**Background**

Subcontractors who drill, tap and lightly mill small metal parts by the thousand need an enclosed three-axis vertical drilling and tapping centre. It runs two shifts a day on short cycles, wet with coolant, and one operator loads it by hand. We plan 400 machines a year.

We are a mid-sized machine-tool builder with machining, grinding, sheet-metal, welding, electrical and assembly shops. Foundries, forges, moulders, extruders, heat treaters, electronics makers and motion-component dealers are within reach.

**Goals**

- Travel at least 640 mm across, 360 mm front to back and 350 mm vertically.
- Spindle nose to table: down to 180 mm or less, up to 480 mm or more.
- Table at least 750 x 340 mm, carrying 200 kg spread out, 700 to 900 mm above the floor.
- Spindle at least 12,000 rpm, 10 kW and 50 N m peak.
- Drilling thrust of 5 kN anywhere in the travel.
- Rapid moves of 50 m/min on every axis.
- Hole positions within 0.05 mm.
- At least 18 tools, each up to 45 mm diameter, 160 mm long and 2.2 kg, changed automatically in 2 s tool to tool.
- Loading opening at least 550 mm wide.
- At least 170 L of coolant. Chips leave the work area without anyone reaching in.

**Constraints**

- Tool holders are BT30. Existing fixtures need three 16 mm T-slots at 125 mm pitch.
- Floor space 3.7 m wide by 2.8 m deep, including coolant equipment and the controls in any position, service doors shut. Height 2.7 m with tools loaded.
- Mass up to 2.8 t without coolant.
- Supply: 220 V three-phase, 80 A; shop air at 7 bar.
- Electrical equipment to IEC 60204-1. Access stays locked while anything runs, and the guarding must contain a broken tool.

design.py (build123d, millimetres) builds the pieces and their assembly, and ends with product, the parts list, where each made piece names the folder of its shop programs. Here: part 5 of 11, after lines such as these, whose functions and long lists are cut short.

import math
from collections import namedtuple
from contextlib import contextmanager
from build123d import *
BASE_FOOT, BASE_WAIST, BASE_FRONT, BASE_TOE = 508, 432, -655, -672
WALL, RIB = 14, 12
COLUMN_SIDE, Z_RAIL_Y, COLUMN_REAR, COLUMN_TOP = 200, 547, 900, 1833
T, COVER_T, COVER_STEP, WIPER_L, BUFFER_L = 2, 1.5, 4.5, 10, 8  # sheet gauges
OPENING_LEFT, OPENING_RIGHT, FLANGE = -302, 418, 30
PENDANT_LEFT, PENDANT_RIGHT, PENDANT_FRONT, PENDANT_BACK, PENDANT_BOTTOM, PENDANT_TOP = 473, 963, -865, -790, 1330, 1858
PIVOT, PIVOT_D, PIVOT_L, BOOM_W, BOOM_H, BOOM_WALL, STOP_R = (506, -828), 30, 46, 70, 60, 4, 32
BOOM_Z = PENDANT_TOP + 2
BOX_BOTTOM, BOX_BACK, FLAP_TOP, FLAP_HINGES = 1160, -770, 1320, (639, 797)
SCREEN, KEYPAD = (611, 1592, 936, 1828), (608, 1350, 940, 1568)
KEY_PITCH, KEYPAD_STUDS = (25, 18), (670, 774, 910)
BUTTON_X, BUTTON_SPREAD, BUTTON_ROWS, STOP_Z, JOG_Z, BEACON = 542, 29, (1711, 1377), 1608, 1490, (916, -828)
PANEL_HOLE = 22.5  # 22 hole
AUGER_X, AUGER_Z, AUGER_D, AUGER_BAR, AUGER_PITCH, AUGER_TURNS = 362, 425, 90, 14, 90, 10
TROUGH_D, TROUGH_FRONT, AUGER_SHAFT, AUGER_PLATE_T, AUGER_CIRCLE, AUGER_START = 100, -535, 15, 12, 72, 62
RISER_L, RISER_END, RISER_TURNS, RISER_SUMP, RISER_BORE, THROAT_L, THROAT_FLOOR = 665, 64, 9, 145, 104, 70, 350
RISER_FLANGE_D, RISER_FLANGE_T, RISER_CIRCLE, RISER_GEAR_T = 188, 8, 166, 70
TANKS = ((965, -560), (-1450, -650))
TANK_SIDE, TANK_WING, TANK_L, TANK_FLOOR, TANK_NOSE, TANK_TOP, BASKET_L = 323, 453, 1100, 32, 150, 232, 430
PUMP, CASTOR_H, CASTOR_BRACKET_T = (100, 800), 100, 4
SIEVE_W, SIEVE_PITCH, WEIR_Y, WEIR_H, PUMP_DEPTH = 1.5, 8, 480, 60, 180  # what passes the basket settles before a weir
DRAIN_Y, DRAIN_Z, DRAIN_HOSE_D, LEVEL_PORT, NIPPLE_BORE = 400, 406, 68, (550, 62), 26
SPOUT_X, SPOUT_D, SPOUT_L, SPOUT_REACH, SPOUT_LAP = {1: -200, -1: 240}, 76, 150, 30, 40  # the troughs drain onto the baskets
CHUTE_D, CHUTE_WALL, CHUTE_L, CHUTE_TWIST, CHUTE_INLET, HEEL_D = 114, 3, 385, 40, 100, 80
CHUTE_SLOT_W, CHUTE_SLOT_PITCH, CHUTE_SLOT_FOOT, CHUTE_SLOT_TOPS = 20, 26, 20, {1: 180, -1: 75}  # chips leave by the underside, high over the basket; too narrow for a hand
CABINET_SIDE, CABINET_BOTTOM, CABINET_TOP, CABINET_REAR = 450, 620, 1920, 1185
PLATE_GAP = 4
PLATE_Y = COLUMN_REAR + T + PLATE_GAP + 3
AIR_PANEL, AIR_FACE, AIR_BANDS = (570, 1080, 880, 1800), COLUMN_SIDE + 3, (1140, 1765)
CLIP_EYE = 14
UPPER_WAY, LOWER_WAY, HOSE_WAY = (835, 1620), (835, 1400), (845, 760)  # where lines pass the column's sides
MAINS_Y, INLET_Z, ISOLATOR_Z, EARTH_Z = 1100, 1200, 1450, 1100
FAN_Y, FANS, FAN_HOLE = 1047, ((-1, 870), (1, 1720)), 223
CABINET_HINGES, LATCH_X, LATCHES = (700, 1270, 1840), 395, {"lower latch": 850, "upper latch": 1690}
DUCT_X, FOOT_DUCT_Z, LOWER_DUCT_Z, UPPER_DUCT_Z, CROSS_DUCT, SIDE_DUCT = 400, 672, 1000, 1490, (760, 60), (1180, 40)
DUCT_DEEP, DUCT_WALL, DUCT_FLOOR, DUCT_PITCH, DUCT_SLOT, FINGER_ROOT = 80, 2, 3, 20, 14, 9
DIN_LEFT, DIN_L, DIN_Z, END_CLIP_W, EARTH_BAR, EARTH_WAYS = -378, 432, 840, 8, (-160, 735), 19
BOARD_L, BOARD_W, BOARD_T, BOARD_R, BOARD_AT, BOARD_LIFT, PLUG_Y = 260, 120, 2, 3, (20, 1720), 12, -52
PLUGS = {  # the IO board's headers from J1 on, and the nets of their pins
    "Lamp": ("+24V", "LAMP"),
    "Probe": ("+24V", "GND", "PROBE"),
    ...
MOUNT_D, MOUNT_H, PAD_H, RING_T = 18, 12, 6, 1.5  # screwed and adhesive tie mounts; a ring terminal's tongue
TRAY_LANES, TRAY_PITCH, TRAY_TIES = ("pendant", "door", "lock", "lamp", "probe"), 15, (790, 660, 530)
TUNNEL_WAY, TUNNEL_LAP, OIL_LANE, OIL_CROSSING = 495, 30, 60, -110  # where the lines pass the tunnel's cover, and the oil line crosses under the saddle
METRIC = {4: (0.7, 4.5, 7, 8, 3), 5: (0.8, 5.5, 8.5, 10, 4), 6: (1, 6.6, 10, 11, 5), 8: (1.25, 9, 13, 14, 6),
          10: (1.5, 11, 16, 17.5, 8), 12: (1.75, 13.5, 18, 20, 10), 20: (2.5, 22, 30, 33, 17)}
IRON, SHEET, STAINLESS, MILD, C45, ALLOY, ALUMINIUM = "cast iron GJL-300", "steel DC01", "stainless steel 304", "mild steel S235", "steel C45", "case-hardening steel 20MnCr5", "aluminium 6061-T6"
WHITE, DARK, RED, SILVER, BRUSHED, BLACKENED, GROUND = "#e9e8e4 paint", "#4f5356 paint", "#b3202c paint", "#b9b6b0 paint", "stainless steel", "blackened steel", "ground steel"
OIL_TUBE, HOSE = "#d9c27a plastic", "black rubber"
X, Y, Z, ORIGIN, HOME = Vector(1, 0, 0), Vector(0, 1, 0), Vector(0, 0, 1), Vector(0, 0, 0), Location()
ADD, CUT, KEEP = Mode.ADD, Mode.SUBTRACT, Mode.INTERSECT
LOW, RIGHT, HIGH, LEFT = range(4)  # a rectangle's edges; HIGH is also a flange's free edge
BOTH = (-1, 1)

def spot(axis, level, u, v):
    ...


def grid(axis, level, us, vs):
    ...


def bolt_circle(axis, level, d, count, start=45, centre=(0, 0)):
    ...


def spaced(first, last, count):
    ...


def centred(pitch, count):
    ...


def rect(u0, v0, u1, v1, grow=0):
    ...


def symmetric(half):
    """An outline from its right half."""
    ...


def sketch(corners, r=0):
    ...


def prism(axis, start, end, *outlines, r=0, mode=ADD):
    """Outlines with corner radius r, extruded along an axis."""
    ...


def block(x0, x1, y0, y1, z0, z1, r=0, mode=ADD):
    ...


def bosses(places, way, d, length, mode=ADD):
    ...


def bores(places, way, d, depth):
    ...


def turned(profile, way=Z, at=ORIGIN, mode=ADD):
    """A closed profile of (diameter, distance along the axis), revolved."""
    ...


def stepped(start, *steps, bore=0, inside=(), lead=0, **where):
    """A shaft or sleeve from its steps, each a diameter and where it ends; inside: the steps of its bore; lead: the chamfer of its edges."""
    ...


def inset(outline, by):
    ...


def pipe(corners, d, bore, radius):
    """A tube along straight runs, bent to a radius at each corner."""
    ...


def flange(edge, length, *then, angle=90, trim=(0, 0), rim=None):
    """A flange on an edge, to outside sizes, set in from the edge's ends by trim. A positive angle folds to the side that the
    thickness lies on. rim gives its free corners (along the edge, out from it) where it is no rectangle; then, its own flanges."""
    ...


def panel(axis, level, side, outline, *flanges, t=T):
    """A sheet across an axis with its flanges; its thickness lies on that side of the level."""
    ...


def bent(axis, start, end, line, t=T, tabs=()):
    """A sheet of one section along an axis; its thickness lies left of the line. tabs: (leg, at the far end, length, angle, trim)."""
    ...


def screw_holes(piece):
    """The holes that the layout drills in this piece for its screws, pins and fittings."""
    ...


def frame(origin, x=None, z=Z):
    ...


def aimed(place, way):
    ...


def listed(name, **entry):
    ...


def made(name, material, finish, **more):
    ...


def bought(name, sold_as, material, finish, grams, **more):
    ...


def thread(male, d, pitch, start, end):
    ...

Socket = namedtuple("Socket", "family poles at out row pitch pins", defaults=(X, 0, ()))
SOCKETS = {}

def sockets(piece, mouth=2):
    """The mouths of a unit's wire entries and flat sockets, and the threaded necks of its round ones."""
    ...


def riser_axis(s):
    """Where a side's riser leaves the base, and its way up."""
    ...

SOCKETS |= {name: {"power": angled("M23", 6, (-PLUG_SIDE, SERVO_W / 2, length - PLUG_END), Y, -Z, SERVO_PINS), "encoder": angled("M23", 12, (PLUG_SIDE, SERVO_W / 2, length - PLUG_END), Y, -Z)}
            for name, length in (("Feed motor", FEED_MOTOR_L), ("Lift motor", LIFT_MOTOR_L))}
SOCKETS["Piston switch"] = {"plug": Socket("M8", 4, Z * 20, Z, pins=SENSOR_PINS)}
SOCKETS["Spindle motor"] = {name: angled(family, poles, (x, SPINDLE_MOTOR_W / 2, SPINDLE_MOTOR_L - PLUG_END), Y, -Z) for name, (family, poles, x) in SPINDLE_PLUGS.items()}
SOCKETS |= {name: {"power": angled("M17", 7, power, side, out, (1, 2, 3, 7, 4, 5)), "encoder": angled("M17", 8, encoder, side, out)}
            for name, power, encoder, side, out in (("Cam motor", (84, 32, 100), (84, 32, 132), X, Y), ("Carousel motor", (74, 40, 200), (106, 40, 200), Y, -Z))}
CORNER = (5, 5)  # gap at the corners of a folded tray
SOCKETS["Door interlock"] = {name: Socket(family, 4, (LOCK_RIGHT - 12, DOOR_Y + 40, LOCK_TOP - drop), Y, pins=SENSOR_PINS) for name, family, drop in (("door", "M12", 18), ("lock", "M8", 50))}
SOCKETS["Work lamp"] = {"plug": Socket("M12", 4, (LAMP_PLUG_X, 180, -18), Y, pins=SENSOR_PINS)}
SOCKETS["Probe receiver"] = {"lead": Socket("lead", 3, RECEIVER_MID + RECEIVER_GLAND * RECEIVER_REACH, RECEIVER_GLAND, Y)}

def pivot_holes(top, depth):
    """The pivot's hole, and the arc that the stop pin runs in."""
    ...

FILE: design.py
@made("Pendant case", SHEET, WHITE)
def make_pendant_case():
    lip = flange(HIGH, 16, trim=(0, 0))
    short_lip = flange(HIGH, 16, trim=(100, 100))
    depth = PENDANT_BACK - PENDANT_FRONT - T
    with BuildPart() as case:
        panel("y", PENDANT_BACK, -1, rect(PENDANT_LEFT, PENDANT_BOTTOM, PENDANT_RIGHT, PENDANT_TOP), *[flange(e, depth, short_lip if e % 2 else lip, trim=CORNER) for e in range(4)])
        pivot_holes(PENDANT_TOP, T)
        bores([(*BEACON, PENDANT_TOP)], -Z, PANEL_HOLE, T)
        screw_holes("Pendant case")
    return case.part


@made("Pivot plate", MILD, WHITE)
def make_pivot_plate():
    with BuildPart() as plate:
        block(PENDANT_LEFT + 5, PENDANT_LEFT + 300, PENDANT_FRONT + 7, PENDANT_BACK - 5, PENDANT_TOP - T - 6, PENDANT_TOP - T, r=3)
        pivot_holes(PENDANT_TOP - T, 6)
    return plate.part


BUTTONS = [(BUTTON_X + s * BUTTON_SPREAD, z) for s in BOTH for z in BUTTON_ROWS]


def key_outlines(play=0):
    x0, z0 = (KEYPAD[0] + KEYPAD[2]) / 2, (KEYPAD[1] + KEYPAD[3]) / 2
    keys = [(x0 + x, z0 + z) for i, x in enumerate(centred(KEY_PITCH[0], 13)) for k, z in enumerate(centred(KEY_PITCH[1], 12)) if not (4 <= i <= 7 and 5 <= k <= 9)]
    cursor = [(x0 - KEY_PITCH[0] / 2 + x, z0 + 1.5 * KEY_PITCH[1] + z) for x in centred(24, 3) for z in centred(22, 3)]
    return [rect(x - 9, z - 6, x + 9, z + 6, play) for x, z in keys + cursor]


@made("Pendant face", STAINLESS, SILVER)
def make_pendant_face():
    with BuildPart() as face:
        prism("y", PENDANT_FRONT, PENDANT_FRONT + T, rect(PENDANT_LEFT, PENDANT_BOTTOM, PENDANT_RIGHT, PENDANT_TOP), r=3)
        prism("y", PENDANT_FRONT, PENDANT_FRONT + T, rect(*SCREEN), r=2, mode=CUT)
        prism("y", PENDANT_FRONT, PENDANT_FRONT + T, *key_outlines(0.4), mode=CUT)
        bores([spot("y", PENDANT_FRONT, *p) for p in (*BUTTONS, (BUTTON_X, STOP_Z), (BUTTON_X, JOG_Z))], Y, PANEL_HOLE, T)
        screw_holes("Pendant face")
    return face.part


DRIVER = (SCREEN[0] + 40, SCREEN[1] + 30, SCREEN[2] - 40, SCREEN[1] + 130)  # its sockets look down
SOCKETS["Screen"] = {name: Socket(family, poles, (DRIVER[0] + x, PENDANT_FRONT + 30, DRIVER[1]), -Z)
                     for name, family, poles, x in (("supply", "pluggable 3.81", 2, 20), ("network", "RJ45", 8, 60), ("keypad", "JST XH", 5, 150), ("beacon", "JST XH", 2, 210))}
SOCKETS["Keypad"] = {name: Socket("JST XH", poles, (x, PENDANT_FRONT + T + 8, z), Y, row)
                     for name, poles, x, z, row in (("screen", 5, DRIVER[0] + 150, KEYPAD[3] - 30, X), ("jog", 4, KEYPAD[0] + 20, JOG_Z, Z), ("buttons", 8, KEYPAD[0] + 20, JOG_Z + 40, Z))}


@bought("Screen", "15 inch LCD panel with network driver and beacon output, 24 V 20 W", "glass and steel", "#4a4b4d plastic", 1900)
def make_screen():
    with BuildPart() as screen:
        prism("y", PENDANT_FRONT + 1, PENDANT_FRONT + 20, rect(*SCREEN, -0.5), r=2)
        prism("y", PENDANT_FRONT + T, PENDANT_FRONT + T + 8, rect(SCREEN[0], SCREEN[1] - 12, SCREEN[2], SCREEN[3] + 12))
        prism("y", PENDANT_FRONT + 20, PENDANT_FRONT + 40, rect(*DRIVER), r=2)
        sockets("Screen")
        screw_holes("Screen")
    return screen.part


@bought("Keypad", "sealed CNC keypad, 145 keys, 5 V", "silicone", "#6f7072 plastic", 620)
def make_keypad():
    with BuildPart() as keypad:
        prism("y", PENDANT_FRONT + T, PENDANT_FRONT + T + 8, rect(*KEYPAD), r=3)
        prism("y", PENDANT_FRONT + T, PENDANT_FRONT + T + 8, *[rect(x - 10, KEYPAD[3], x + 10, KEYPAD[3] + 11) for x in KEYPAD_STUDS])
        prism("y", PENDANT_FRONT - 2, PENDANT_FRONT + T, *key_outlines())
        sockets("Keypad")
        screw_holes("Keypad")
    return keypad.part


STEM = [thread(True, 22, 1.5, (0, 0, 0), (0, 0, -18))]  # 22 device
SOCKETS |= {name: {"lead": Socket("lead", poles, -Z * 18, -Z)} for name, poles in (("Jog encoder", 4), ("Beacon", 2))}


@bought("Start button", "industrial push button 22 mm, momentary, flush, green", "PA6", "#2f7d4a plastic", 20, threads=STEM)
@bought("Hold button", "industrial push button 22 mm, momentary, flush, red", "PA6", "#d23a32 plastic", 20, threads=STEM)
def make_push_button():
    with BuildPart() as button:
        stepped(-18, (22, 0), (30, 8), (21, 11))
    return button.part


@bought("Emergency stop", "emergency stop button 22 mm, 40 mm head, twist release", "PA6", "#d8261e plastic", 28, threads=STEM)
def make_emergency_stop():
    with BuildPart() as button:
        stepped(-18, (22, 0), (29.5, 11), (20, 20), (40, 39))
        fillet(button.edges().group_by(Axis.Z)[-1], 7)
    return button.part


@bought("Stop collar", "yellow legend ring 60 for an emergency stop", "PA6", "#f0c020 plastic", 5)
def make_stop_collar():
    with BuildPart() as collar:
        stepped(0, (60, 2), bore=PANEL_HOLE)
    return collar.part


SOCKETS["Contact block"] = {"make": Socket("ferrule", 2, (0, -19, 30), -Y, X, 7), "break": Socket("ferrule", 4, (0, 19, 30), Y, X, 7)}


@bought("Contact block", "contact block 1 NO + 2 NC with ring nut M22, 24 V", "PA6", "black plastic", 32, threads=[thread(False, 22, 1.5, (0, 0, 0), (0, 0, 17))])
def make_contact_block():
    with BuildPart() as contacts:
        stepped(0, (29, 18), bore=22)
        block(-15, 15, -19, 19, 18, 45)
        sockets("Contact block")
    return contacts.part


@bought("Ring nut", "panel nut M22 x 1.5", "PA6", "black plastic", 4, threads=[thread(False, 22, 1.5, (0, 0, 0), (0, 0, 6))])
def make_ring_nut():
    with BuildPart() as nut:
        stepped(0, (29, 6), bore=22)
    return nut.part


@bought("Jog encoder", "handwheel encoder, 100 detents, 5 V", "aluminium", "chrome", 110, threads=STEM)
def make_jog_encoder():
    with BuildPart() as encoder:
        stepped(-18, (22, 0), (76, 5))
        stepped(-12, (12.1, -4), (8.1, 5), mode=CUT)
    return encoder.part


@bought("Jog wheel", "handwheel encoder, 100 detents, 5 V", "aluminium", "aluminium", 120)
def make_jog_wheel():
    with BuildPart() as wheel:
        stepped(-11.95, (12, -4.05), (8, 5.5))
        turned([(0, 5.5), (66, 5.5), (66, 10), (50, 15), (46, 30), (0, 30)])
        bosses([(15, 0, 30)], Z, 9, 14)  # crank
        bores(bolt_circle("z", 5, 66, 50), Z, 1, 8)  # ticks
    return wheel.part


@bought("Beacon", "LED status beacon 48, 24 V 2 W, for a 22 hole", "PC", "#b8b8b4 plastic", 70, threads=STEM)
def make_beacon():
    with BuildPart() as beacon:
        stepped(-18, (22, 0), (48, 14), (44, 38), (52, 58))
        fillet(beacon.edges().group_by(Axis.Z)[-1], 4)
    return beacon.part


@made("Storage box", SHEET, WHITE)
def make_storage_box():
    depth = BOX_BACK - PENDANT_FRONT - T
    with BuildPart() as box:
        panel("y", BOX_BACK, -1, rect(PENDANT_LEFT, BOX_BOTTOM, PENDANT_RIGHT, PENDANT_BOTTOM), flange(LOW, depth - 6, trim=CORNER), *[flange(e, depth, trim=CORNER) for e in (RIGHT, HIGH, LEFT)])
        screw_holes("Storage box")
    return box.part


@made("Storage flap", STAINLESS, BRUSHED)
def make_storage_flap():
    with BuildPart() as flap:
        prism("y", PENDANT_FRONT, PENDANT_FRONT + T, rect(PENDANT_LEFT, BOX_BOTTOM, PENDANT_RIGHT, FLAP_TOP), r=3)
        screw_holes("Storage flap")
    return flap.part


@made("Flap bar", ALUMINIUM, "aluminium")
def make_flap_bar():  # a rim at each end when the flap lies open as a shelf
    with BuildPart() as bar:
        block(-6, 6, PENDANT_FRONT + T, PENDANT_FRONT + T + 12, BOX_BOTTOM + 8, FLAP_TOP - 8)
        screw_holes("Flap bar")
    return bar.part


FLAP_HINGE, DOOR_HINGE = "torque hinge 30, 1.2 N m, stops at 90 degrees", "torque hinge 60, 4 N m, stops at 90 degrees"


@bought("Flap hinge", FLAP_HINGE, "zinc", "black paint", 25)
@bought("Cabinet hinge", DOOR_HINGE, "zinc", "black paint", 190)
def make_hinge(name, k):
    """The fixed half, about its pin along x; k is its size against the small one."""
    with BuildPart() as hinge:
        block(-15 * k, 15 * k, 5.5 * k, 30 * k, 1.5 * k, 7 * k)
        stepped(-15 * k, (10 * k, -6 * k), (4 * k, 6 * k), (10 * k, 15 * k), way=X)
        prism("z", 1.5 * k, 4.5 * k, *[rect(s * 6 * k, 0, s * 15 * k, 6 * k) for s in BOTH])
        screw_holes(name)
    return hinge.part


@bought("Flap hinge leaf", FLAP_HINGE, "zinc", "black paint", 12)
@bought("Cabinet hinge leaf", DOOR_HINGE, "zinc", "black paint", 90)
def make_hinge_leaf(name, k):
    half = 6 * k - 0.05
    with BuildPart() as leaf:
        block(-half, half, -1.5 * k, 1.5 * k, -12 * k, 30 * k)  # its tail is the stop
        stepped(-half, (10 * k, half), way=X)
        bores([(-half, 0, 0)], X, 4 * k + 0.06, 2 * half)
        screw_holes(name)
    return leaf.part


# ======== Chips and coolant

AUGER_DRIVE = "gear motor 90 W, 220 V, ratio 100, 15 rpm, 20 N m, shaft 15, sealed, with thermal cut-out"
RISER_DRIVE = "right-angle gear motor 90 W, 220 V, ratio 50, 30 rpm, 20 N m, shaft 15, sealed, with thermal cut-out"
AUGER_HUB_L = 70
SOCKETS["Auger motor"] = {name: Socket("M12 power", 4, (0, -140, z), -Y) for name, z in (("in", -22), ("out", 22))}  # pins in, sockets out to the riser's motor
SOCKETS["Riser motor"] = {"in": Socket("M12 power", 4, (0, 42 - RISER_GEAR_T / 2, -110), Y)}


@bought("Auger motor", AUGER_DRIVE, "aluminium and steel", "grey paint", 3900)
def make_auger_motor():
    with BuildPart() as case:
        prism("y", -140, 0, rect(-45, -45, 45, 45), r=10)
        bosses([ORIGIN], Y, 24, WALL)  # seal boss
        stepped(-60, (30.2, -10), (15.2, WALL), way=Y, mode=CUT)
        sockets("Auger motor")
        screw_holes("Auger motor")
    return case.part


@bought("Riser motor", RISER_DRIVE, "aluminium and steel", "grey paint", 4100)
def make_riser_motor():
    with BuildPart() as case:
        prism("y", -RISER_GEAR_T, 0, rect(-45, -45, 45, 45), r=10)
        stepped(45, (60, 70), (84, 190), way=-Z, at=(0, -RISER_GEAR_T / 2, 0))
        bosses([ORIGIN], Y, 24, WALL)  # seal boss
        stepped(-60, (30.2, -10), (15.2, WALL), way=Y, mode=CUT)
        sockets("Riser motor")
        screw_holes("Riser motor")
    return case.part


@bought("Auger motor shaft", AUGER_DRIVE, C45, "steel", 400)
@bought("Riser motor shaft", RISER_DRIVE, C45, "steel", 400)
def make_auger_motor_shaft(name):
    with BuildPart() as shaft:
        stepped(-59.9, (30, -10.1), (15, 50), way=Y)
        block(-6, 6, 25, 50, 6.5, 8, mode=CUT)
        screw_holes(name)
    return shaft.part

@made("Auger hub", MILD, "steel")
def make_auger_hub():
    with BuildPart() as hub:
        stepped(WALL + 8, (36, 52), (AUGER_D - 2 * AUGER_BAR, 52 + AUGER_HUB_L), lead=1, inside=[(0, AUGER_START), (40, 52 + AUGER_HUB_L)], way=Y)
        bores([Y * WALL], Y, AUGER_SHAFT, AUGER_HUB_L + 52)
        screw_holes("Auger hub")
    return hub.part


@made("Auger", MILD, "steel")
@made("Riser auger", MILD, "steel")
def make_auger(turns):
    path = Edge.make_helix(AUGER_PITCH, AUGER_PITCH * turns, (AUGER_D - AUGER_BAR) / 2)
    with BuildPart() as auger:
        with BuildSketch(Plane.XZ.shift_origin(path @ 0)):  # the round bar, cut off along the axis
            Ellipse(AUGER_BAR / 2, AUGER_BAR / 2 / (path % 0).Y)
        sweep(path=Wire([path.trim(k / turns, (k + 1) / turns) for k in range(turns)]), is_frenet=True)
    return auger.part


@made("Auger plate", MILD, DARK)
def make_auger_plate():  # closes the trough's rear end on flange sealant, with the motor outside
    with BuildPart() as plate:
        prism("y", 0, AUGER_PLATE_T, rect(-61, -61, 61, 61), r=8)
        bores([ORIGIN], Y, 24.5, AUGER_PLATE_T)
        screw_holes("Auger plate")
    return plate.part


@made("Riser cap", MILD, DARK)
def make_riser_cap():
    with BuildPart() as plate:
        stepped(0, (CHUTE_D + 10, RISER_FLANGE_T), bore=24.5, way=Y)
        screw_holes("Riser cap")
    return plate.part


@made("Riser flange", MILD, DARK)
def make_riser_flange():  # bedded on flange sealant
    with BuildPart() as plate:
        stepped(0, (RISER_FLANGE_D, RISER_FLANGE_T))
        with BuildSketch(), Locations((RISER_FLANGE_T / 3, 0)):
            SlotCenterToCenter(14, RISER_BORE)
        extrude(amount=RISER_FLANGE_T, mode=CUT)
        screw_holes("Riser flange")
    return plate.part


def riser_frame(s):
    """Where the chute branches off: z runs up the riser, x down the chute."""
    mouth, up = riser_axis(s)
    return frame(mouth + up * RISER_L, (up * up.Z - Z).rotate(Axis(ORIGIN, up), -s * CHUTE_TWIST), up)


def riser_foot(s):
    """The flange's outer face, as the riser sees it: a point on the riser's axis, and the face's normal."""
    normal = aimed(riser_frame(s).inverse(), X * s)
    return Z * (RISER_FLANGE_T / normal.Z - RISER_L), normal


@made("Riser right", MILD, DARK)
@made("Riser left", MILD, DARK)
def make_riser(name, s):
    foot, normal = riser_foot(s)
    with BuildPart() as tube:
        stepped(-RISER_L - CHUTE_D, (CHUTE_D, RISER_END), bore=CHUTE_D - 2 * CHUTE_WALL)
        split(bisect_by=Plane(foot, z_dir=normal))
        bores([ORIGIN], X, CHUTE_INLET, CHUTE_D)
        screw_holes(name)
    return tube.part


CHUTE_TOP = CHUTE_L - 20


def chute_underside(s):
    """The way from a chute's axis to its lowest line, as the chute sees it."""
    tee = riser_frame(s)
    plumb = aimed(frame(ORIGIN, aimed(tee, Z), aimed(tee, -X)).inverse(), -Z)
    return Vector(plumb.X, plumb.Y).normalized()


def chute_slots(s):
    """The centres of each slot's ends, in the plane of the chute's axis."""
    return [[chute_underside(s).cross(Z) * u + Z * z for z in (CHUTE_SLOT_FOOT, CHUTE_SLOT_TOPS[s])] for u in centred(CHUTE_SLOT_PITCH, 3)]


@made("Chute", MILD, DARK)
@made("Chute left", MILD, DARK)
def make_chute(s):
    with BuildPart() as tube:
        stepped(0, (CHUTE_D, CHUTE_TOP), bore=CHUTE_D - 2 * CHUTE_WALL)
        bores([(-CHUTE_D, 0, CHUTE_L)], X, CHUTE_D, 2 * CHUTE_D)  # coped to the riser
        for a, b in chute_slots(s):
            with BuildSketch(Plane((a + b) / 2, x_dir=Z, z_dir=chute_underside(s))):
                SlotCenterToCenter((b - a).length, CHUTE_SLOT_W)
            extrude(amount=CHUTE_D, mode=CUT)
    return tube.part


@bought("Chute elbow", "welding elbow 114 x 3, 90 degrees, with a beaded spout and heel outlet 80", MILD, DARK, 1400)
def make_chute_elbow():
    with BuildPart() as elbow:
        pipe([ORIGIN, (0, 0, -72), (120, 0, -72)], CHUTE_D, CHUTE_D - 2 * CHUTE_WALL, 70)
        stepped(108, (CHUTE_D + 6, 121), bore=CHUTE_D - 4, way=X, at=(0, 0, -72))
        bores([(20, 0, -52)], (-X - Z).normalized(), HEEL_D, CHUTE_D)  # what has passed the chute's slots falls out at its lowest place
    return elbow.part


def spout_mouth(s):
    return Vector(*TANKS[s < 0]) + (SPOUT_X[s], BASKET_L - SPOUT_REACH, TANK_TOP + T + SPOUT_D / 2)


@bought("Drain hose right", "spiral drain hose 60 bore, 0.75 m, with a worm drive clip", "rubber NBR", HOSE, 800)
@bought("Drain hose left", "spiral drain hose 60 bore, 1.25 m, with a worm drive clip", "rubber NBR", HOSE, 1300)
def make_drain_hose(s):  # it grips its tail and its spout by 0.5
    start, end = Vector(s * (BASE_WAIST + 12), DRAIN_Y, DRAIN_Z), spout_mouth(s) + Y * (SPOUT_L - SPOUT_LAP)
    with BuildPart() as hose:
        pipe([start, start + X * s * 95, (end.X, DRAIN_Y, end.Z), end], DRAIN_HOSE_D + 0.5, 59.5, 3 * DRAIN_HOSE_D)
        stepped(12, (DRAIN_HOSE_D + 3, 24), bore=DRAIN_HOSE_D, way=X * s, at=start)
        bosses([start + (s * 18, -12, DRAIN_HOSE_D / 2 + 5)], Y, 11, 24)
    return hose.part


@made("Return spout", MILD, DARK)
def make_return_spout():  # the drain hose is pushed into it
    with BuildPart() as tube:
        stepped(0, (SPOUT_D, SPOUT_L), bore=DRAIN_HOSE_D, way=Y)
    return tube.part


TANK_RIM = TANK_SIDE + 22


@made("Tank", SHEET, DARK)
def make_tank():
    with BuildPart() as tank:
        bent("y", T, TANK_L - T, symmetric([(TANK_WING - 2, TANK_NOSE + 2), (TANK_RIM, TANK_TOP), (TANK_SIDE, TANK_TOP), (TANK_SIDE, TANK_FLOOR)]))
        bores([spot("x", -TANK_SIDE - T, *LEVEL_PORT)], X, NIPPLE_BORE, 2 * (TANK_SIDE + T))
        screw_holes("Tank")
    return tank.part


@made("Tank end", SHEET, DARK)
def make_tank_end():
    with BuildPart() as end:
        prism("y", 0, T, symmetric([(TANK_SIDE + 4, TANK_FLOOR - 4), (TANK_WING, TANK_NOSE - 8), (TANK_WING, TANK_NOSE + 2), (TANK_RIM, TANK_TOP)]), r=3)
        bores(grid("y", 0, centred(708, 2), (73,)), Y, 8, T)
    return end.part


@made("Tank weir", SHEET, DARK)
def make_tank_weir():
    with BuildPart() as weir:
        prism("y", WEIR_Y, WEIR_Y + T, rect(-TANK_SIDE, TANK_FLOOR, TANK_SIDE, TANK_FLOOR + WEIR_H), r=3)
    return weir.part


@made("Castor bracket", MILD, DARK)
def make_castor_bracket():
    with BuildPart() as bracket:
        bent("y", -45, 45, [(-40, CASTOR_H + 50), (-40, CASTOR_H), (38, CASTOR_H)], CASTOR_BRACKET_T)
        bores([Z * CASTOR_H], Z, METRIC[10][1], CASTOR_BRACKET_T)
    return bracket.part


CASTOR, CASTOR_TRAIL = "oil-proof swivel castor 75 x 25, 100 high, 75 kg, stem M10 x 15", 24


@bought("Castor fork", CASTOR, "steel", "zinc steel", 203, threads=[thread(True, 10, 1.5, (0, 0, CASTOR_H), (0, 0, CASTOR_H + 15))])
def make_castor_fork():
    with BuildPart() as fork:
        stepped(CASTOR_H - 16, (56, CASTOR_H - 5), (40, CASTOR_H), (10, CASTOR_H + 15))
        for s in BOTH:
            prism("x", s * 15, s * 17.5, [(CASTOR_TRAIL - 10, 27), (CASTOR_TRAIL + 10, 27), (20, CASTOR_H - 16), (-20, CASTOR_H - 16)])
        bosses([(-20, CASTOR_TRAIL, 37.5)], X, 8, 40)
    return fork.part


@bought("Castor wheel", CASTOR, "PA6", "black rubber", 112)
def make_castor_wheel():
    with BuildPart() as wheel:
        turned([(8.1, -14.9), (20, -14.9), (20, -12.5), (68, -12.5), (75, -8), (75, 8), (68, 12.5), (20, 12.5), (20, 14.9), (8.1, 14.9)], X, (0, CASTOR_TRAIL, 37.5))
    return wheel.part


@made("Chip basket", STAINLESS, BRUSHED)
def make_chip_basket():
    side, depth, floor = TANK_SIDE - 3, 60, TANK_TOP - 60
    hanger = flange(HIGH, 22, angle=-90)
    with BuildPart() as basket:
        panel("z", floor, 1, rect(-side, 6, side, BASKET_L), *[flange(e, depth, *[hanger] * (e % 2), trim=(3.5, 3.5)) for e in range(4)], t=COVER_T)
        slits = lambda middles, length: [rect(x - SIEVE_W / 2, v - length / 2, x + SIEVE_W / 2, v + length / 2) for x in centred(SIEVE_PITCH, 76) for v in middles]
        prism("z", floor, floor + COVER_T, *slits(spaced(68, BASKET_L - 62, 4), 88), mode=CUT)
        prism("y", BASKET_L - COVER_T, BASKET_L, *slits([floor + depth / 2 + 2], 36), mode=CUT)
    return basket.part


@made("Tank lid", SHEET, DARK)
def make_tank_lid():
    with BuildPart() as lid:
        panel("z", TANK_TOP + T, -1, rect(2 - TANK_RIM, BASKET_L + 4, TANK_RIM - 2, TANK_L - 4), *[flange(e, 25, trim=(24, 24)) for e in (LOW, HIGH)])
        bores([(*PUMP, TANK_TOP)], Z, 130, T)
        screw_holes("Tank lid")
    return lid.part


@made("Splash guard", SHEET, DARK)
def make_splash_guard():
    lid = TANK_TOP + T
    with BuildPart() as guard:
        panel("y", BASKET_L + 20, 1, [(-150, lid), (90, lid), (90, lid + 90), (60, lid + 135), (-120, lid + 135), (-150, lid + 90)], flange(0, FLANGE), flange(3, 60, trim=(3, 3)))
    return guard.part


SOCKETS["Coolant pump"] = {"in": Socket("M12 power", 4, (28, 94, 140), -Z)}


@bought("Coolant pump", "multistage coolant immersion pump 40 L/min at 4 bar, 180 deep, 750 W, 220 V", "cast iron", "black paint", 12500)
def make_coolant_pump():
    with BuildPart() as pump:
        stepped(-PUMP_DEPTH, (125, -40), (100, 0), (180, 8), (110, 60), (140, 250))
        stepped(0, (36, 90), way=Y, at=(0, 0, 28))
        block(-40, 40, 55, 108, 140, 220, r=5)  # terminal box
        bores([-Z * PUMP_DEPTH], Z, 24, PUMP_DEPTH + 40)
        bores([(0, 0, 28)], Y, 17, 90)
        sockets("Coolant pump")
        screw_holes("Coolant pump")
    return pump.part


@bought("Pump strainer", "suction strainer 120 x 16 with slots of 0.8, M30 x 1.5", STAINLESS, BRUSHED, 260, threads=[thread(True, 30, 1.5, (0, 0, 0), (0, 0, -10))])
def make_pump_strainer():
    with BuildPart() as strainer:
        stepped(-10, (30, 0), (120, 16), inside=[(24, 1), (117, 15), (0, 16)])
        for z in spaced(1.6, 13.6, 7):
            prism("z", z, z + 0.8, *[rect(2 * s, 2 * e, 60 * s, 60 * e) for s in BOTH for e in BOTH], mode=CUT)
    return strainer.part


@bought("Drain tail", "hose tail M60 x 2 for 60 hose, bore 52", "steel", "zinc steel", 520, threads=[thread(True, 60, 2, (0, 0, 0), (0, 0, -18))])
@bought("Pump tail", "hose tail M20 x 1.5 for 13 hose", "brass", "brass", 60, threads=[thread(True, 20, 1.5, (0, 0, 0), (0, 0, -12))])
@bought("Air fitting", "push-in fitting M10 x 1 for 8 tube", "brass", "nickel", 15, threads=[thread(True, 10, 1, (0, 0, 0), (0, 0, -7))])
@bought("Oil plug", "screw plug M16 x 1.5 with sealing ring", "steel", "zinc steel", 30, threads=[thread(True, 16, 1.5, (0, 0, 0), (0, 0, -12))])
@bought("Port plug", "screw plug M5 with sealing ring", "brass", "brass", 2, threads=[thread(True, 5, 0.8, (0, 0, 0), (0, 0, -5))])
@bought("Sight glass", "oil sight glass M20 x 1.5", "aluminium and glass", "aluminium", 15, threads=[thread(True, 20, 1.5, (0, 0, 0), (0, 0, -7))])
def make_fitting(d, length, across, high, tail=0, reach=0, bore=0):
    with BuildPart() as fitting:
        stepped(-length, (d, 0))
        prism("z", 0, high, hexagon(across))
        if tail:
            stepped(high, (tail, reach))
            stepped(-length, (bore or round(0.7 * min(d, tail)), reach), mode=CUT)
    return fitting.part


@bought("Tank nipple", "weld-on hose nipple for 32 hose", MILD, DARK, 110)
def make_tank_nipple():
    with BuildPart() as nipple:
        stepped(0, (32, 42), (34, 46), (31, 50), bore=NIPPLE_BORE)
    return nipple.part


@bought("Tank drain", "weld-on drain socket G3/4 with plug", MILD, DARK, 140)
def make_tank_drain():
    with BuildPart() as socket:
        stepped(0, (34, 18), inside=[(NIPPLE_BORE, 6), (0, 18)])
        prism("z", 18, 26, hexagon(22))
    return socket.part


@bought("Coolant elbow", "bulkhead elbow M16 x 1.5 for 13 hose", "brass", "nickel", 120, threads=[thread(True, 16, 1.5, (0, 0, 0), (0, 0, -24))])
def make_coolant_elbow():
    with BuildPart() as elbow:
        stepped(-24, (16, 0), (26, 32))
        stepped(0, (19, 35), way=X, at=(0, 0, 20))
        bores([(0, 0, -24)], Z, 11, 50)
        bores([(0, 0, 20)], X, 10, 35)
    return elbow.part


@bought("Hose grommet", "rubber grommet 11 for a 20 hole in 2 sheet", "rubber NBR", "black rubber", 4)
def make_grommet(bore):
    with BuildPart() as grommet:
        turned([(bore, -T - 3), (19, -T - 3), (22.5, -T), (20, -T), (20, 0), (26, 0), (26, 3), (bore, 3)])
    return grommet.part


@bought("Line clip", "screw-in tube clip 12, stud M6", "steel", "zinc steel", 9, threads=[thread(True, 6, 1, (0, 0, 0), (0, 0, -10))])
def make_line_clip():
    with BuildPart() as clip:
        stepped(-10, (6, 7))
        stepped(-4, (17, 4), bore=12, way=X, at=(0, 0, CLIP_EYE))
    return clip.part


@bought("Tie mount", "screw-in cable tie mount for ties up to 4.8, steel stud M6", "PA6", "black plastic", 5, threads=[thread(True, 6, 1, (0, 0, 0), (0, 0, -10))])
def make_tie_mount():  # the cable runs along x
    with BuildPart() as mount:
        stepped(-10, (6, 0), (MOUNT_D, 5))
        block(-7, 7, -4, 4, 5, MOUNT_H)
        block(-4, 4, -4, 4, 5, MOUNT_H - 3, mode=CUT)
    return mount.part


@bought("Tie pad", "self-adhesive cable tie mount 19 x 19", "PA6", "white plastic", 1)
def make_tie_pad():
    with BuildPart() as pad:
        block(-9.5, 9.5, -9.5, 9.5, 0, 1.5, r=2)
        block(-5, 5, -2, 2, 1.5, PAD_H)
        block(-3, 3, -2, 2, 1.5, PAD_H - 1.5, mode=CUT)
    return pad.part


# ======== Cabinet and air panel

# Where cables leave the cabinet: the opening's sizes and its place, z toward the frame that closes it
ENTRY_Y, ENTRY_T, SPINDLE_WAY = PLATE_Y + 44, 12, 1062
CABINET_ENTRIES = {
    "Left entry": (40, 74, Pos(-DUCT_X, ENTRY_Y, CABINET_TOP)),
    "Right entry": (40, 74, Pos(DUCT_X, ENTRY_Y, CABINET_TOP)),
    "Floor entry": (40, 74, frame((-DUCT_X, ENTRY_Y, CABINET_BOTTOM), X, -Z)),
    "Column entry": (170, 40, frame((10, COLUMN_REAR + T, UPPER_WAY[1]), X, Y)),
    "Spindle entry": (40, 40, frame((-60, COLUMN_REAR + T, SPINDLE_WAY), X, Y)),
}
ENTRIES = {**CABINET_ENTRIES, "Panel entry": (56, 50, frame(spot("x", AIR_FACE, *UPPER_WAY), Z, X)), "Tunnel entry": (140, 46, frame((0, COLUMN_REAR + T, TUNNEL_WAY), X, Y))}


def entry_outline(wide, high, grow=0):
    return rect(-18 - wide / 2, -8 - high / 2, 18 + wide / 2, 8 + high / 2, grow)


def entry_opening(wide, high, at):
    extrude(at * sketch(rect(-wide / 2, -high / 2, wide / 2, high / 2), 3), amount=T, dir=aimed(at, -Z), mode=CUT)


def closed_wall(edge, span, depth, lip, angle):
    """A wall of a folded box that meets its neighbours corner to corner, with its lip."""
    relief, near = CORNER[0], T + 0.15
    rim = [(span - relief, relief), (span - near, relief), (span - near, depth), (near, depth), (near, relief), (relief, relief)]
    return flange(edge, depth, flange(4, lip, angle=angle), trim=CORNER, rim=rim)


@made("Cabinet", SHEET, WHITE)
def make_cabinet():  # its four corners and their reliefs are seam welded and ground before it is coated
    depth = CABINET_REAR - COLUMN_REAR
    with BuildPart() as cabinet:
        panel("y", COLUMN_REAR, 1, rect(-CABINET_SIDE, CABINET_BOTTOM, CABINET_SIDE, CABINET_TOP),
              *[closed_wall(e, CABINET_TOP - CABINET_BOTTOM, depth, 22, 90) for e in (RIGHT, LEFT)], *[closed_wall(e, 2 * CABINET_SIDE, depth - T, 16, -90) for e in (LOW, HIGH)])
        for s, z in FANS:
            prism("x", s * CABINET_SIDE, s * (CABINET_SIDE - T), rect(FAN_Y, z, FAN_Y, z, FAN_HOLE / 2), mode=CUT)
        prism("x", CABINET_SIDE - T, CABINET_SIDE, rect(MAINS_Y, INLET_Z, MAINS_Y, INLET_Z, 41), r=10, mode=CUT)
        bores([(CABINET_SIDE, MAINS_Y, ISOLATOR_Z)], -X, PANEL_HOLE, T)
        for entry in CABINET_ENTRIES.values():
            entry_opening(*entry)
        screw_holes("Cabinet")
    return cabinet.part


CABINET_DOOR_Y = CABINET_REAR + 12


@made("Cabinet door", SHEET, WHITE)
def make_cabinet_door():
    with BuildPart() as door:
        panel("y", CABINET_DOOR_Y + T, -1, rect(-CABINET_SIDE, CABINET_BOTTOM - 19, CABINET_SIDE - 5, CABINET_TOP + 19), *[flange(e, 12 + T, trim=CORNER) for e in (LOW, RIGHT, HIGH)])
        bores(grid("y", CABINET_DOOR_Y, (LATCH_X,), LATCHES.values()), Y, PANEL_HOLE, T)
        screw_holes("Cabinet door")
    return door.part


@bought("Cabinet gasket", "self-adhesive EPDM foam strip 12 x 16, joined to a frame 882 x 1330", "foam EPDM", "black rubber", 130)
def make_cabinet_gasket():  # drawn as the shut door squeezes it, by a sixth
    outline, face = rect(9 - CABINET_SIDE, CABINET_BOTTOM - 15, CABINET_SIDE - 9, CABINET_TOP + 15), CABINET_REAR - 1.5
    with BuildPart() as gasket:
        prism("y", face, CABINET_DOOR_Y, outline)
        prism("y", face, CABINET_DOOR_Y, inset(outline, 12), mode=CUT)
        prism("y", CABINET_DOOR_Y - 6, CABINET_DOOR_Y, *[rect(-CABINET_SIDE, z - 12, 0, z + 12) for z in CABINET_HINGES], mode=CUT)
    return gasket.part


LATCH, LATCH_L = "quarter-turn latch with double-bit insert, O-ring and tongue 45", CABINET_DOOR_Y + 2 * T - CABINET_REAR


@bought("Cabinet latch", LATCH, "zinc", "chrome", 35, threads=[thread(True, 22, 1.5, (0, 0, 0), (0, 0, 1 - LATCH_L))])
def make_cabinet_latch():
    with BuildPart() as latch:
        stepped(0.1 - LATCH_L, (22, 0), (28, 5), inside=[(10.1, -4), (17.1, 5)])
    return latch.part


@bought("Latch insert", LATCH, "zinc", "chrome", 15)
def make_latch_insert():
    with BuildPart() as insert:
        block(-3.5, 3.5, -3.5, 3.5, -4 - LATCH_L, -LATCH_L)
        stepped(-LATCH_L, (10, -4), (17, -1), (5, 5))
        block(-6, 6, -1, 1, -1, 5)
    return insert.part


@bought("Latch tongue", LATCH, "steel", "zinc steel", 30)
def make_latch_tongue():
    with BuildPart() as tongue:
        block(-10, 45, -9.5, 9.5, -4 - LATCH_L, -LATCH_L, r=6)
        chamfer(tongue.edges().group_by(Axis.Z)[-1], 2)
        block(-3.5, 3.5, -3.5, 3.5, -4 - LATCH_L, -LATCH_L, mode=CUT)
    return tongue.part


@made("Mounting plate", "galvanised steel DX51D", "zinc steel")
def make_mounting_plate():
    with BuildPart() as plate:
        prism("y", PLATE_Y - 3, PLATE_Y, rect(-CABINET_SIDE, CABINET_BOTTOM, CABINET_SIDE, CABINET_TOP, -30), r=5)
        for wide, high, at in (CABINET_ENTRIES[name] for name in ("Column entry", "Spindle entry")):  # their frames go in through the plate
            extrude(at * sketch(entry_outline(wide, high, 2), 5), amount=ENTRY_T, dir=Y, mode=CUT)
        screw_holes("Mounting plate")
    return plate.part


@bought("Plate spacer", "thick washer M10, DIN 7349", "steel", "zinc steel", 13)
def make_plate_spacer():
    with BuildPart() as washer:
        stepped(0, (25, PLATE_GAP), bore=10.5)
    return washer.part


# What is screwed to the mounting plate: width, height, depth, places
CABINET_UNITS = {
    "Spindle drive": (180, 330, 232, [(280, 1250)]),
    "Servo amplifier": (110, 260, 200, [(x, 1250) for x in (-120, 0, 120)]),  # Z, X, Y
    "Changer amplifier": (70, 168, 180, [(-300, 1250), (-220, 1250)]),  # cam, carousel
    "Processor": (240, 260, 80, [(-250, 1720)]),
    "Main breaker": (105, 165, 90, [(320, 1720)]),
    "Main contactor": (85, 125, 130, [(200, 1720)]),
    "Power supply": (64, 200, 130, [(90, 830)]),
    "Transformer": (240, 220, 170, [(250, 830)]),
}
# What sits on the rail, from the left: width, height, depth, number
RAIL_UNITS = {
    "Pump starter": (45, 100, 120, 2),  # left, right
    "Auger starter": (45, 100, 120, 2),
    "Motor breaker": (54, 85, 75, 1),
    "Control breaker": (36, 85, 75, 1),
    "Safety relay": (45, 100, 120, 1),
    "Terminal row": (42, 85, 75, 1),
    "Link fuses": (54, 85, 75, 1),
}
HEAD, FOOT, LUG_H, MAINS_DEPTH, TAP_DEPTH, BUS_DEPTH, SPINDLE_DEPTH = 1, -1, 16, 52, 36, 130, 135
FUSED_WAYS = ("safety", "processor", "left fan", "drives", "board", "right fan")
SCREEN_PLATES = {"Servo amplifier": (20, 40), "Changer amplifier": (45, 65)}  # the tongue that a motor cable's bared screen is tied to: its depth, and the tie's place below the unit
SCREEN_CLAMP, RESISTOR_GLAND = (76, SPINDLE_WAY - CABINET_UNITS["Spindle drive"][3][0][1], SPINDLE_DEPTH), (-60, -55, -14)


def terminals(name, **rows):
    """A cabinet unit's terminals: family, poles, pitch, on its head or its foot, how far to the machine's right, how far from the mounting plate, and the way of the row."""
    high = {**CABINET_UNITS, **RAIL_UNITS}[name][1]
    SOCKETS[name] = {key.replace("_", " "): Socket(family, poles, (-x, side * (high / 2 - LUG_H * (depth > DUCT_DEEP)), depth), Y * side, *(row or [-X]), pitch)
                     for key, (family, poles, pitch, side, x, depth, *row) in rows.items()}


DRIVE_BUS = {"bus_in": ("RJ45", 8, 0, HEAD, -10, BUS_DEPTH), "bus_out": ("RJ45", 8, 0, HEAD, 10, BUS_DEPTH)}
terminals("Main breaker", line=("ferrule", 3, 20, FOOT, 0, MAINS_DEPTH), load=("ferrule", 3, 20, HEAD, 0, MAINS_DEPTH), tap=("ferrule", 2, 20, HEAD, 10, TAP_DEPTH))
terminals("Main contactor", line=("ferrule", 3, 20, HEAD, 0, MAINS_DEPTH, X), load=("ferrule", 3, 20, FOOT, 0, MAINS_DEPTH, X), tap=("ferrule", 3, 20, FOOT, 0, TAP_DEPTH, X), coil=("ferrule", 4, 6, FOOT, 10, 70))
terminals("Spindle drive", mains=("ferrule", 3, 20, HEAD, 0, MAINS_DEPTH, X), resistor=("ferrule", 3, 10, HEAD, -20, 17), encoder=("D-sub", 9, 0, HEAD, -40, 45, Z), fan=("pluggable 5.08", 3, 0, HEAD, -62, 45),
          control=("pluggable 5.08", 4, 0, HEAD, -62, 66), link=("ferrule", 2, 20, FOOT, -50, 38), standstill=("ferrule", 2, 5, FOOT, -20, 55), earth=("ferrule", 1, 16, FOOT, 60, 13), motor=("ferrule", 4, 20, FOOT, 20, SPINDLE_DEPTH), **DRIVE_BUS)
terminals("Servo amplifier", encoder=("D-sub", 9, 0, HEAD, 0, 14), control=("pluggable 5.08", 4, 0, HEAD, 0, 66), link=("ferrule", 2, 10, FOOT, 20, 48), earth=("ferrule", 1, 10, FOOT, -20, 13),
          motor=("ferrule", 6, 7.5, FOOT, 0, 25.5), **DRIVE_BUS)
terminals("Changer amplifier", encoder=("D-sub", 9, 0, HEAD, 0, 37), control=("pluggable 5.08", 4, 0, HEAD, 0, 66), mains=("ferrule", 3, 10, FOOT, 0, 34), earth=("ferrule", 1, 10, FOOT, 0, 13),
          motor=("pluggable 5.08", 6, 0, FOOT, 0, 54), **DRIVE_BUS)
terminals("Processor", supply=("pluggable 5.08", 2, 0, FOOT, -90, 66), bus=("RJ45", 8, 0, FOOT, -70, 56), network=("RJ45", 8, 0, FOOT, 50, 26), pendant=("pluggable 3.81", 2, 0, FOOT, 90, 26),
          link=("pluggable 3.81", 3, 0, FOOT, 90, 60))
terminals("Transformer", primary=("ferrule", 2, 20, HEAD, -40, 18, X), secondary=("ferrule", 2, 20, HEAD, -80, 38, X), earth=("ferrule", 2, 20, FOOT, -80, 13))
terminals("Power supply", mains=("ferrule", 2, 16, HEAD, 0, 38), output=("ferrule", 2, 16, FOOT, 0, 39, X), earth=("ferrule", 1, 10, FOOT, -8, 13))
for starter in ("Pump starter", "Auger starter"):
    terminals(starter, mains=("ferrule", 3, 12, HEAD, 0, 38), control=("ferrule", 3, 8, HEAD, 0, 72), motor=("ferrule", 3, 12, FOOT, 0, 66))
terminals("Motor breaker", line=("ferrule", 3, 18, FOOT, 0, 31), load=("ferrule", 3, 18, HEAD, 0, 38))
terminals("Control breaker", line=("ferrule", 2, 18, FOOT, 0, 39), load=("ferrule", 2, 18, HEAD, 0, 30))
terminals("Safety relay", standstill=("ferrule", 2, 5, HEAD, 11, 50), supply=("ferrule", 2, 5, HEAD, -11, 38), board=("ferrule", 4, 5, HEAD, 11, 60), drives=("ferrule", 2, 5, HEAD, -11, 56),
          contactor=("ferrule", 4, 5, FOOT, -11, 44), door=("ferrule", 4, 5, FOOT, -11, 56), stop=("ferrule", 4, 5, FOOT, 11, 44), lock=("ferrule", 2, 5, FOOT, 11, 56))
terminals("Terminal row", feed=("ferrule", 2, 12, FOOT, 0, 39), earth=("ferrule", 1, 9, FOOT, -8, 13), **{way: ("ferrule", 2, 8, HEAD, 6 * k - 18, 42, Z) for k, way in enumerate(FUSED_WAYS)})
terminals("Link fuses", feed=("ferrule", 2, 20, HEAD, 0, 26), **{f"way_{n}": ("ferrule", 2, 9, HEAD, x, 45) for n, x in enumerate(centred(18, 3), 1)})
SOCKETS["Braking resistor"] = {"lead": Socket("lead", 3, RESISTOR_GLAND, -Z)}


@bought("Spindle drive", "vector spindle drive 15 kW, 220 V, 60 A, with DC link terminals, braking chopper, safe torque off and two safe standstill outputs", "aluminium and steel", "grey plastic", 9500)
@bought("Servo amplifier", "servo drive 4 kW for a 310 V DC link, 45 A peak, safe torque off", "aluminium and steel", "grey plastic", 4200)
@bought("Changer amplifier", "servo drive 0.75 kW, 230 V, 5.5 A, safe torque off, 70 x 168 x 180", "aluminium and steel", "grey plastic", 1500)
@bought("Processor", "CNC processor unit 24 V 40 W", "aluminium and steel", "aluminium", 2200)
@bought("Power supply", "enclosed power supply 115 V to 24 V, 480 W", "aluminium and steel", "aluminium", 1500)
@bought("Main breaker", "moulded case breaker 3 pole 80 A, with tap terminals", "PA6-GF30 V0", "black plastic", 1700)
@bought("Main contactor", "contactor 3 pole 80 A, coil 24 V, mirror contact, double box terminals", "PA6-GF30 V0", "grey plastic", 1400)
@bought("Transformer", "control transformer 2.5 kVA, 220 V to 115 V", "steel and copper", "grey paint", 27000)
@bought("Braking resistor", "braking resistor 8 ohm 1200 W in a vented case, with a silicone cable through a sealed gland in its base", "steel", "zinc steel", 4200)
def make_wall_unit(name, wide, high, deep):
    """A cased unit with a lug and covered terminals above and below; its back lies on z = 0."""
    with BuildPart() as unit:
        block(-wide / 2, wide / 2, -high / 2, high / 2, 0, 5)
        block(-wide / 2, wide / 2, LUG_H - high / 2, high / 2 - LUG_H, 0, deep, r=3)
        block(17 - wide / 2, wide / 2 - 17, -high / 2, high / 2, 0, DUCT_DEEP - 2)
        prism("z", deep - 3, deep, *[rect(10 - wide / 2, y - 2, wide / 2 - 10, y + 2) for y in centred((high - 50) / 6, 6)], mode=CUT)  # vents
        if name in SCREEN_PLATES:
            depth, reach = SCREEN_PLATES[name]
            block(-4, 4, -high / 2 - reach - 6, 0, depth - 2, depth)
        if name == "Spindle drive":
            bosses([Vector(SCREEN_CLAMP) - X * 5], Y, 6, 40)
            bosses([Vector(SCREEN_CLAMP) - X * 8], X, 27, 16)
            bores([Vector(SCREEN_CLAMP) - X * 8], X, 21, 16)
        if name == "Braking resistor":
            bosses([RESISTOR_GLAND], Z, 20, -RESISTOR_GLAND[2])
        sockets(name)
        screw_holes(name)
    return unit.part


@bought("DIN rail", "top-hat rail 35 x 7.5, EN 60715, 432 long", "steel", "zinc steel", 148)
def make_din_rail():
    with BuildPart() as rail:
        prism("x", 0, -DIN_L, symmetric([(13.5, 0), (13.5, 6.5), (17.5, 6.5), (17.5, 7.5), (12.5, 7.5), (12.5, 1)]))  # DIN rail 35 x 7.5
        screw_holes("DIN rail")
    return rail.part


@bought("Pump starter", "motor starter 3 pole with overload relay 2.5 to 4 A, coil 24 V, terminals for two wires", "PA6-GF30 V0", "light grey plastic", 420)
@bought("Auger starter", "motor starter 3 pole with overload relay 1 to 1.6 A, coil 24 V, terminals for two wires", "PA6-GF30 V0", "light grey plastic", 420)
@bought("Link fuses", "fused DC distribution block, 16 mm2 in, three ways with 20 A gR links 10 x 38, 440 V DC", "PA6-GF30 V0", "light grey plastic", 210)
@bought("Motor breaker", "circuit breaker 3-pole C16 400 V", "PA6-GF30 V0", "light grey plastic", 204)
@bought("Control breaker", "circuit breaker 2-pole D13 400 V", "PA6-GF30 V0", "light grey plastic", 140)
@bought("Safety relay", "safety relay for stop button and guard lock, two channels, delayed contacts, standstill input, 24 V", "PA6-GF30 V0", "yellow plastic", 300)
@bought("Terminal row", "rail terminal block for 24 V and 0 V, six fused ways, 4 mm2", "PA6-GF30 V0", "grey plastic", 110)
@bought("End clip", "end clip for a 35 rail", "PA6", "grey plastic", 8)
def make_rail_unit(name, wide, high, deep):
    with BuildPart() as unit:
        prism("x", -wide / 2, wide / 2, symmetric([(high / 2, 2), (high / 2, 0.7 * deep), (0.27 * high, 0.7 * deep), (0.27 * high, deep)]))
        prism("x", -wide / 2, wide / 2, symmetric([(16, 0), (16, 6.5), (17.5, 6.5), (17.5, 7.5)]), mode=CUT)  # DIN rail 35 x 7.5
        sockets(name)
    return unit.part


DUCTS = {name: f"slotted wiring duct {wide} x {DUCT_DEEP} with lid, {length} long" for name, (length, wide) in (("cross", CROSS_DUCT), ("side", SIDE_DUCT))}
DUCT_MID = (LOWER_DUCT_Z + UPPER_DUCT_Z) / 2
# Fingers are broken out where another duct joins or a stiff cable sweeps in: in each wall, how far along the duct
BROKEN_OUT = {"Side duct": {1: [s * x for s in BOTH for x in (190, 210, 230, 250, 270, 290, 550, 570, 584)]},
              "Upper duct": {1: (-30, 150, 190, 374), -1: (230, 310)},
              "Lower duct": {1: (-110, 10, 130, 150, 230, 310, 330, 350, 374), -1: (-30, -10, 350, 374)},
              "Foot duct": {1: (-374, -30, 70, 90, 110, 130, 150, 210, 290), -1: (-330, -250)}}


def duct_screws(length):
    return centred(480, 1 + length // 480)

@bought("Upper duct", DUCTS["cross"], "PVC", "grey plastic", 380)
@bought("Lower duct", DUCTS["cross"], "PVC", "grey plastic", 360)
@bought("Foot duct", DUCTS["cross"], "PVC", "grey plastic", 360)
@bought("Side duct", DUCTS["side"], "PVC", "grey plastic", 480)
def make_duct(name, length, wide):
    """Along x, its floor on z = 0."""
    with BuildPart() as duct:
        block(-length / 2, length / 2, -wide / 2, wide / 2, 0, DUCT_DEEP)
        block(-length / 2, length / 2, DUCT_WALL - wide / 2, wide / 2 - DUCT_WALL, DUCT_FLOOR, DUCT_DEEP, mode=CUT)
        prism("y", -wide / 2, wide / 2, *[rect(x - DUCT_SLOT / 2, FINGER_ROOT, x + DUCT_SLOT / 2, DUCT_DEEP) for x in centred(DUCT_PITCH, length // (2 * DUCT_PITCH) * 2 - 1)], mode=CUT)
        for wall, fingers in BROKEN_OUT[name].items():
            prism("y", 0, wall * wide / 2, *[rect(x - 8, FINGER_ROOT, x + 8, DUCT_DEEP) for x in fingers], mode=CUT)
        prism("z", 0, DUCT_FLOOR, *[rect(x - 7, -3, x + 7, 3) for x in duct_screws(length)], r=2.5, mode=CUT)
        screw_holes(name)
    return duct.part


@bought("Cross duct lid", DUCTS["cross"], "PVC", "grey plastic", 130)
@bought("Side duct lid", DUCTS["side"], "PVC", "grey plastic", 140)
def make_duct_lid(length, wide):
    grip = wide / 2 - DUCT_WALL
    with BuildPart() as lid:
        prism("x", -length / 2, length / 2, [(y, DUCT_DEEP + z) for y, z in symmetric([(grip - 1.5, 0), (grip - 1.5, -3), (grip - 0.5, -3), (grip, 0), (wide / 2, 0), (wide / 2, 1.5)])])
    return lid.part


@bought("Left entry", "split cable entry frame 76 x 90 with 6 grommets and strain relief, IP54", "PA6", "black plastic", 90)
@bought("Right entry", "split cable entry frame 76 x 90 with 7 grommets and strain relief, IP54", "PA6", "black plastic", 90)
@bought("Floor entry", "split cable entry frame 76 x 90 with 5 grommets and strain relief, IP54", "PA6", "black plastic", 90)
@bought("Column entry", "split cable entry frame 206 x 56 with 7 grommets and strain relief, IP54", "PA6", "black plastic", 150)
@bought("Spindle entry", "split cable entry frame 76 x 56 with 1 grommet and strain relief, IP54", "PA6", "black plastic", 50)
@bought("Panel entry", "split cable entry frame 92 x 66 with 6 grommets and strain relief, IP54", "PA6", "black plastic", 80)
@bought("Tunnel entry", "split cable entry frame 176 x 62 with 5 grommets and strain relief, IP54", "PA6", "black plastic", 140)
def make_entry(name):
    wide, high, _ = ENTRIES[name]
    with BuildPart() as entry:
        prism("z", 0, ENTRY_T, entry_outline(wide, high), r=8)
        screw_holes(name)
    return entry.part


@bought("Cable gland", "nickel-plated cable gland M16 x 1.5 with long thread, for cable 4 to 6.5", "brass", "nickel", 25, threads=[thread(True, 16, 1.5, (0, 0, 0), (0, 0, -10))])
@bought("Cord gland", "nickel-plated cable gland M16 x 1.5 with long thread, for cable 6.5 to 10", "brass", "nickel", 25, threads=[thread(True, 16, 1.5, (0, 0, 0), (0, 0, -10))])
def make_cable_gland(cable):  # drawn tightened on its cable
    with BuildPart() as gland:
        stepped(-10, (16, 20), (13, 23))
        for z, high in ((0, 3), (8, 10)):
            prism("z", z, z + high, hexagon(19))
        stepped(-10, (11, 10), (cable, 23), mode=CUT)
    return gland.part


SOCKETS["Mains inlet"] = {"phases": Socket("ferrule", 3, (40, 0, -45), X, Y, 20), "earth": Socket("ferrule", 1, (-40, 0, -45), -X, Y, 20)}
SOCKETS["Isolator"] = {name: Socket("ferrule", 3, (s * 45, 0, 43), X * s, -Y, 20) for name, s in (("line", -1), ("load", 1))}


@bought("Mains inlet", "panel appliance inlet IEC 60309, 3 pole and earth, 250 V 100 A", "PA6-GF30 V0", "#2f5fb0 plastic", 950)
def make_mains_inlet():
    with BuildPart() as inlet:
        block(-40, 40, -40, 40, -58, 0, r=10)  # terminals
        block(-57, 57, -57, 57, 0, 5, r=8)
        stepped(5, (82, 95), inside=[(0, 25), (74, 95)])
        bosses(bolt_circle("z", 25, 42.5, 4, 0), Z, 10, 60)
        sockets("Mains inlet")
        screw_holes("Mains inlet")
    return inlet.part


@bought("Isolator", "isolator switch body 3 pole 100 A with ring nut M22", "PA6-GF30 V0", "grey plastic", 450, threads=[thread(False, 22, 1.5, (0, 0, 0), (0, 0, 17))])
def make_isolator():
    with BuildPart() as isolator:
        stepped(0, (40, 18), bore=22)
        block(-45, 45, -36, 36, 18, 70, r=4)
        sockets("Isolator")
    return isolator.part


RING_SEAT, BAR_SCREWS = 8, centred((EARTH_WAYS + 1) * DUCT_PITCH, 2)
SOCKETS["Earth stud"], SOCKETS["Button screw M8x16"] = ({"ring": Socket("ring M8", 1, at, out, Z)} for at, out in ((Z * RING_SEAT, -X), (ORIGIN, Y)))
SOCKETS["Earth bar"] = {name: Socket("ferrule", EARTH_WAYS, (0, 6 * side, 13), Y * side, -X, DUCT_PITCH) for name, side in (("head", HEAD), ("foot", FOOT))}


@bought("Earth stud", "earth weld stud M8 x 22, flange 14, pilot 8, with two serrated nuts, capped while the sheet is coated", "steel", "copper", 20)
def make_earth_stud():  # a ring terminal lies between its nuts
    with BuildPart() as stud:
        stepped(-T, (8, 0), (14, 1.5), (8, 22))
        for z in (RING_SEAT - 6.5, RING_SEAT + RING_T):
            prism("z", z, z + 6.5, hexagon(13))
    return stud.part


@bought("Earth bar", f"brass earth terminal bar, {EARTH_WAYS} ways, 16 mm2", "brass", "brass", 760)
def make_earth_bar():
    with BuildPart() as bar:
        block(BAR_SCREWS[0] - 8, BAR_SCREWS[1] + 8, -6, 6, 0, 22)
        bosses(grid("z", 22, centred(DUCT_PITCH, EARTH_WAYS), (0,)), Z, 8, 3)  # clamping screws
        sockets("Earth bar")
        screw_holes("Earth bar")
    return bar.part


PLUG_X = dict(zip(PLUGS, centred(DUCT_PITCH, len(PLUGS))))


@made("IO board", "FR4", "green")
def make_io_board():
    with BuildPart() as board:
        block(-BOARD_L / 2, BOARD_L / 2, -BOARD_W / 2, BOARD_W / 2, 0, BOARD_T, r=BOARD_R)
        screw_holes("IO board")
    return board.part


@listed("Board standoff", bought="STANDOFF M4x15")
def make_board_standoff():
    with BuildPart() as standoff:
        stepped(0, (7.1, 3 + BOARD_LIFT), bore=4)
    return standoff.part


TRAY_FLOOR, TRAY_X = BOOM_Z + BOOM_WALL, {lane: PIVOT[0] - 21 + k * TRAY_PITCH for k, lane in enumerate(TRAY_LANES)}
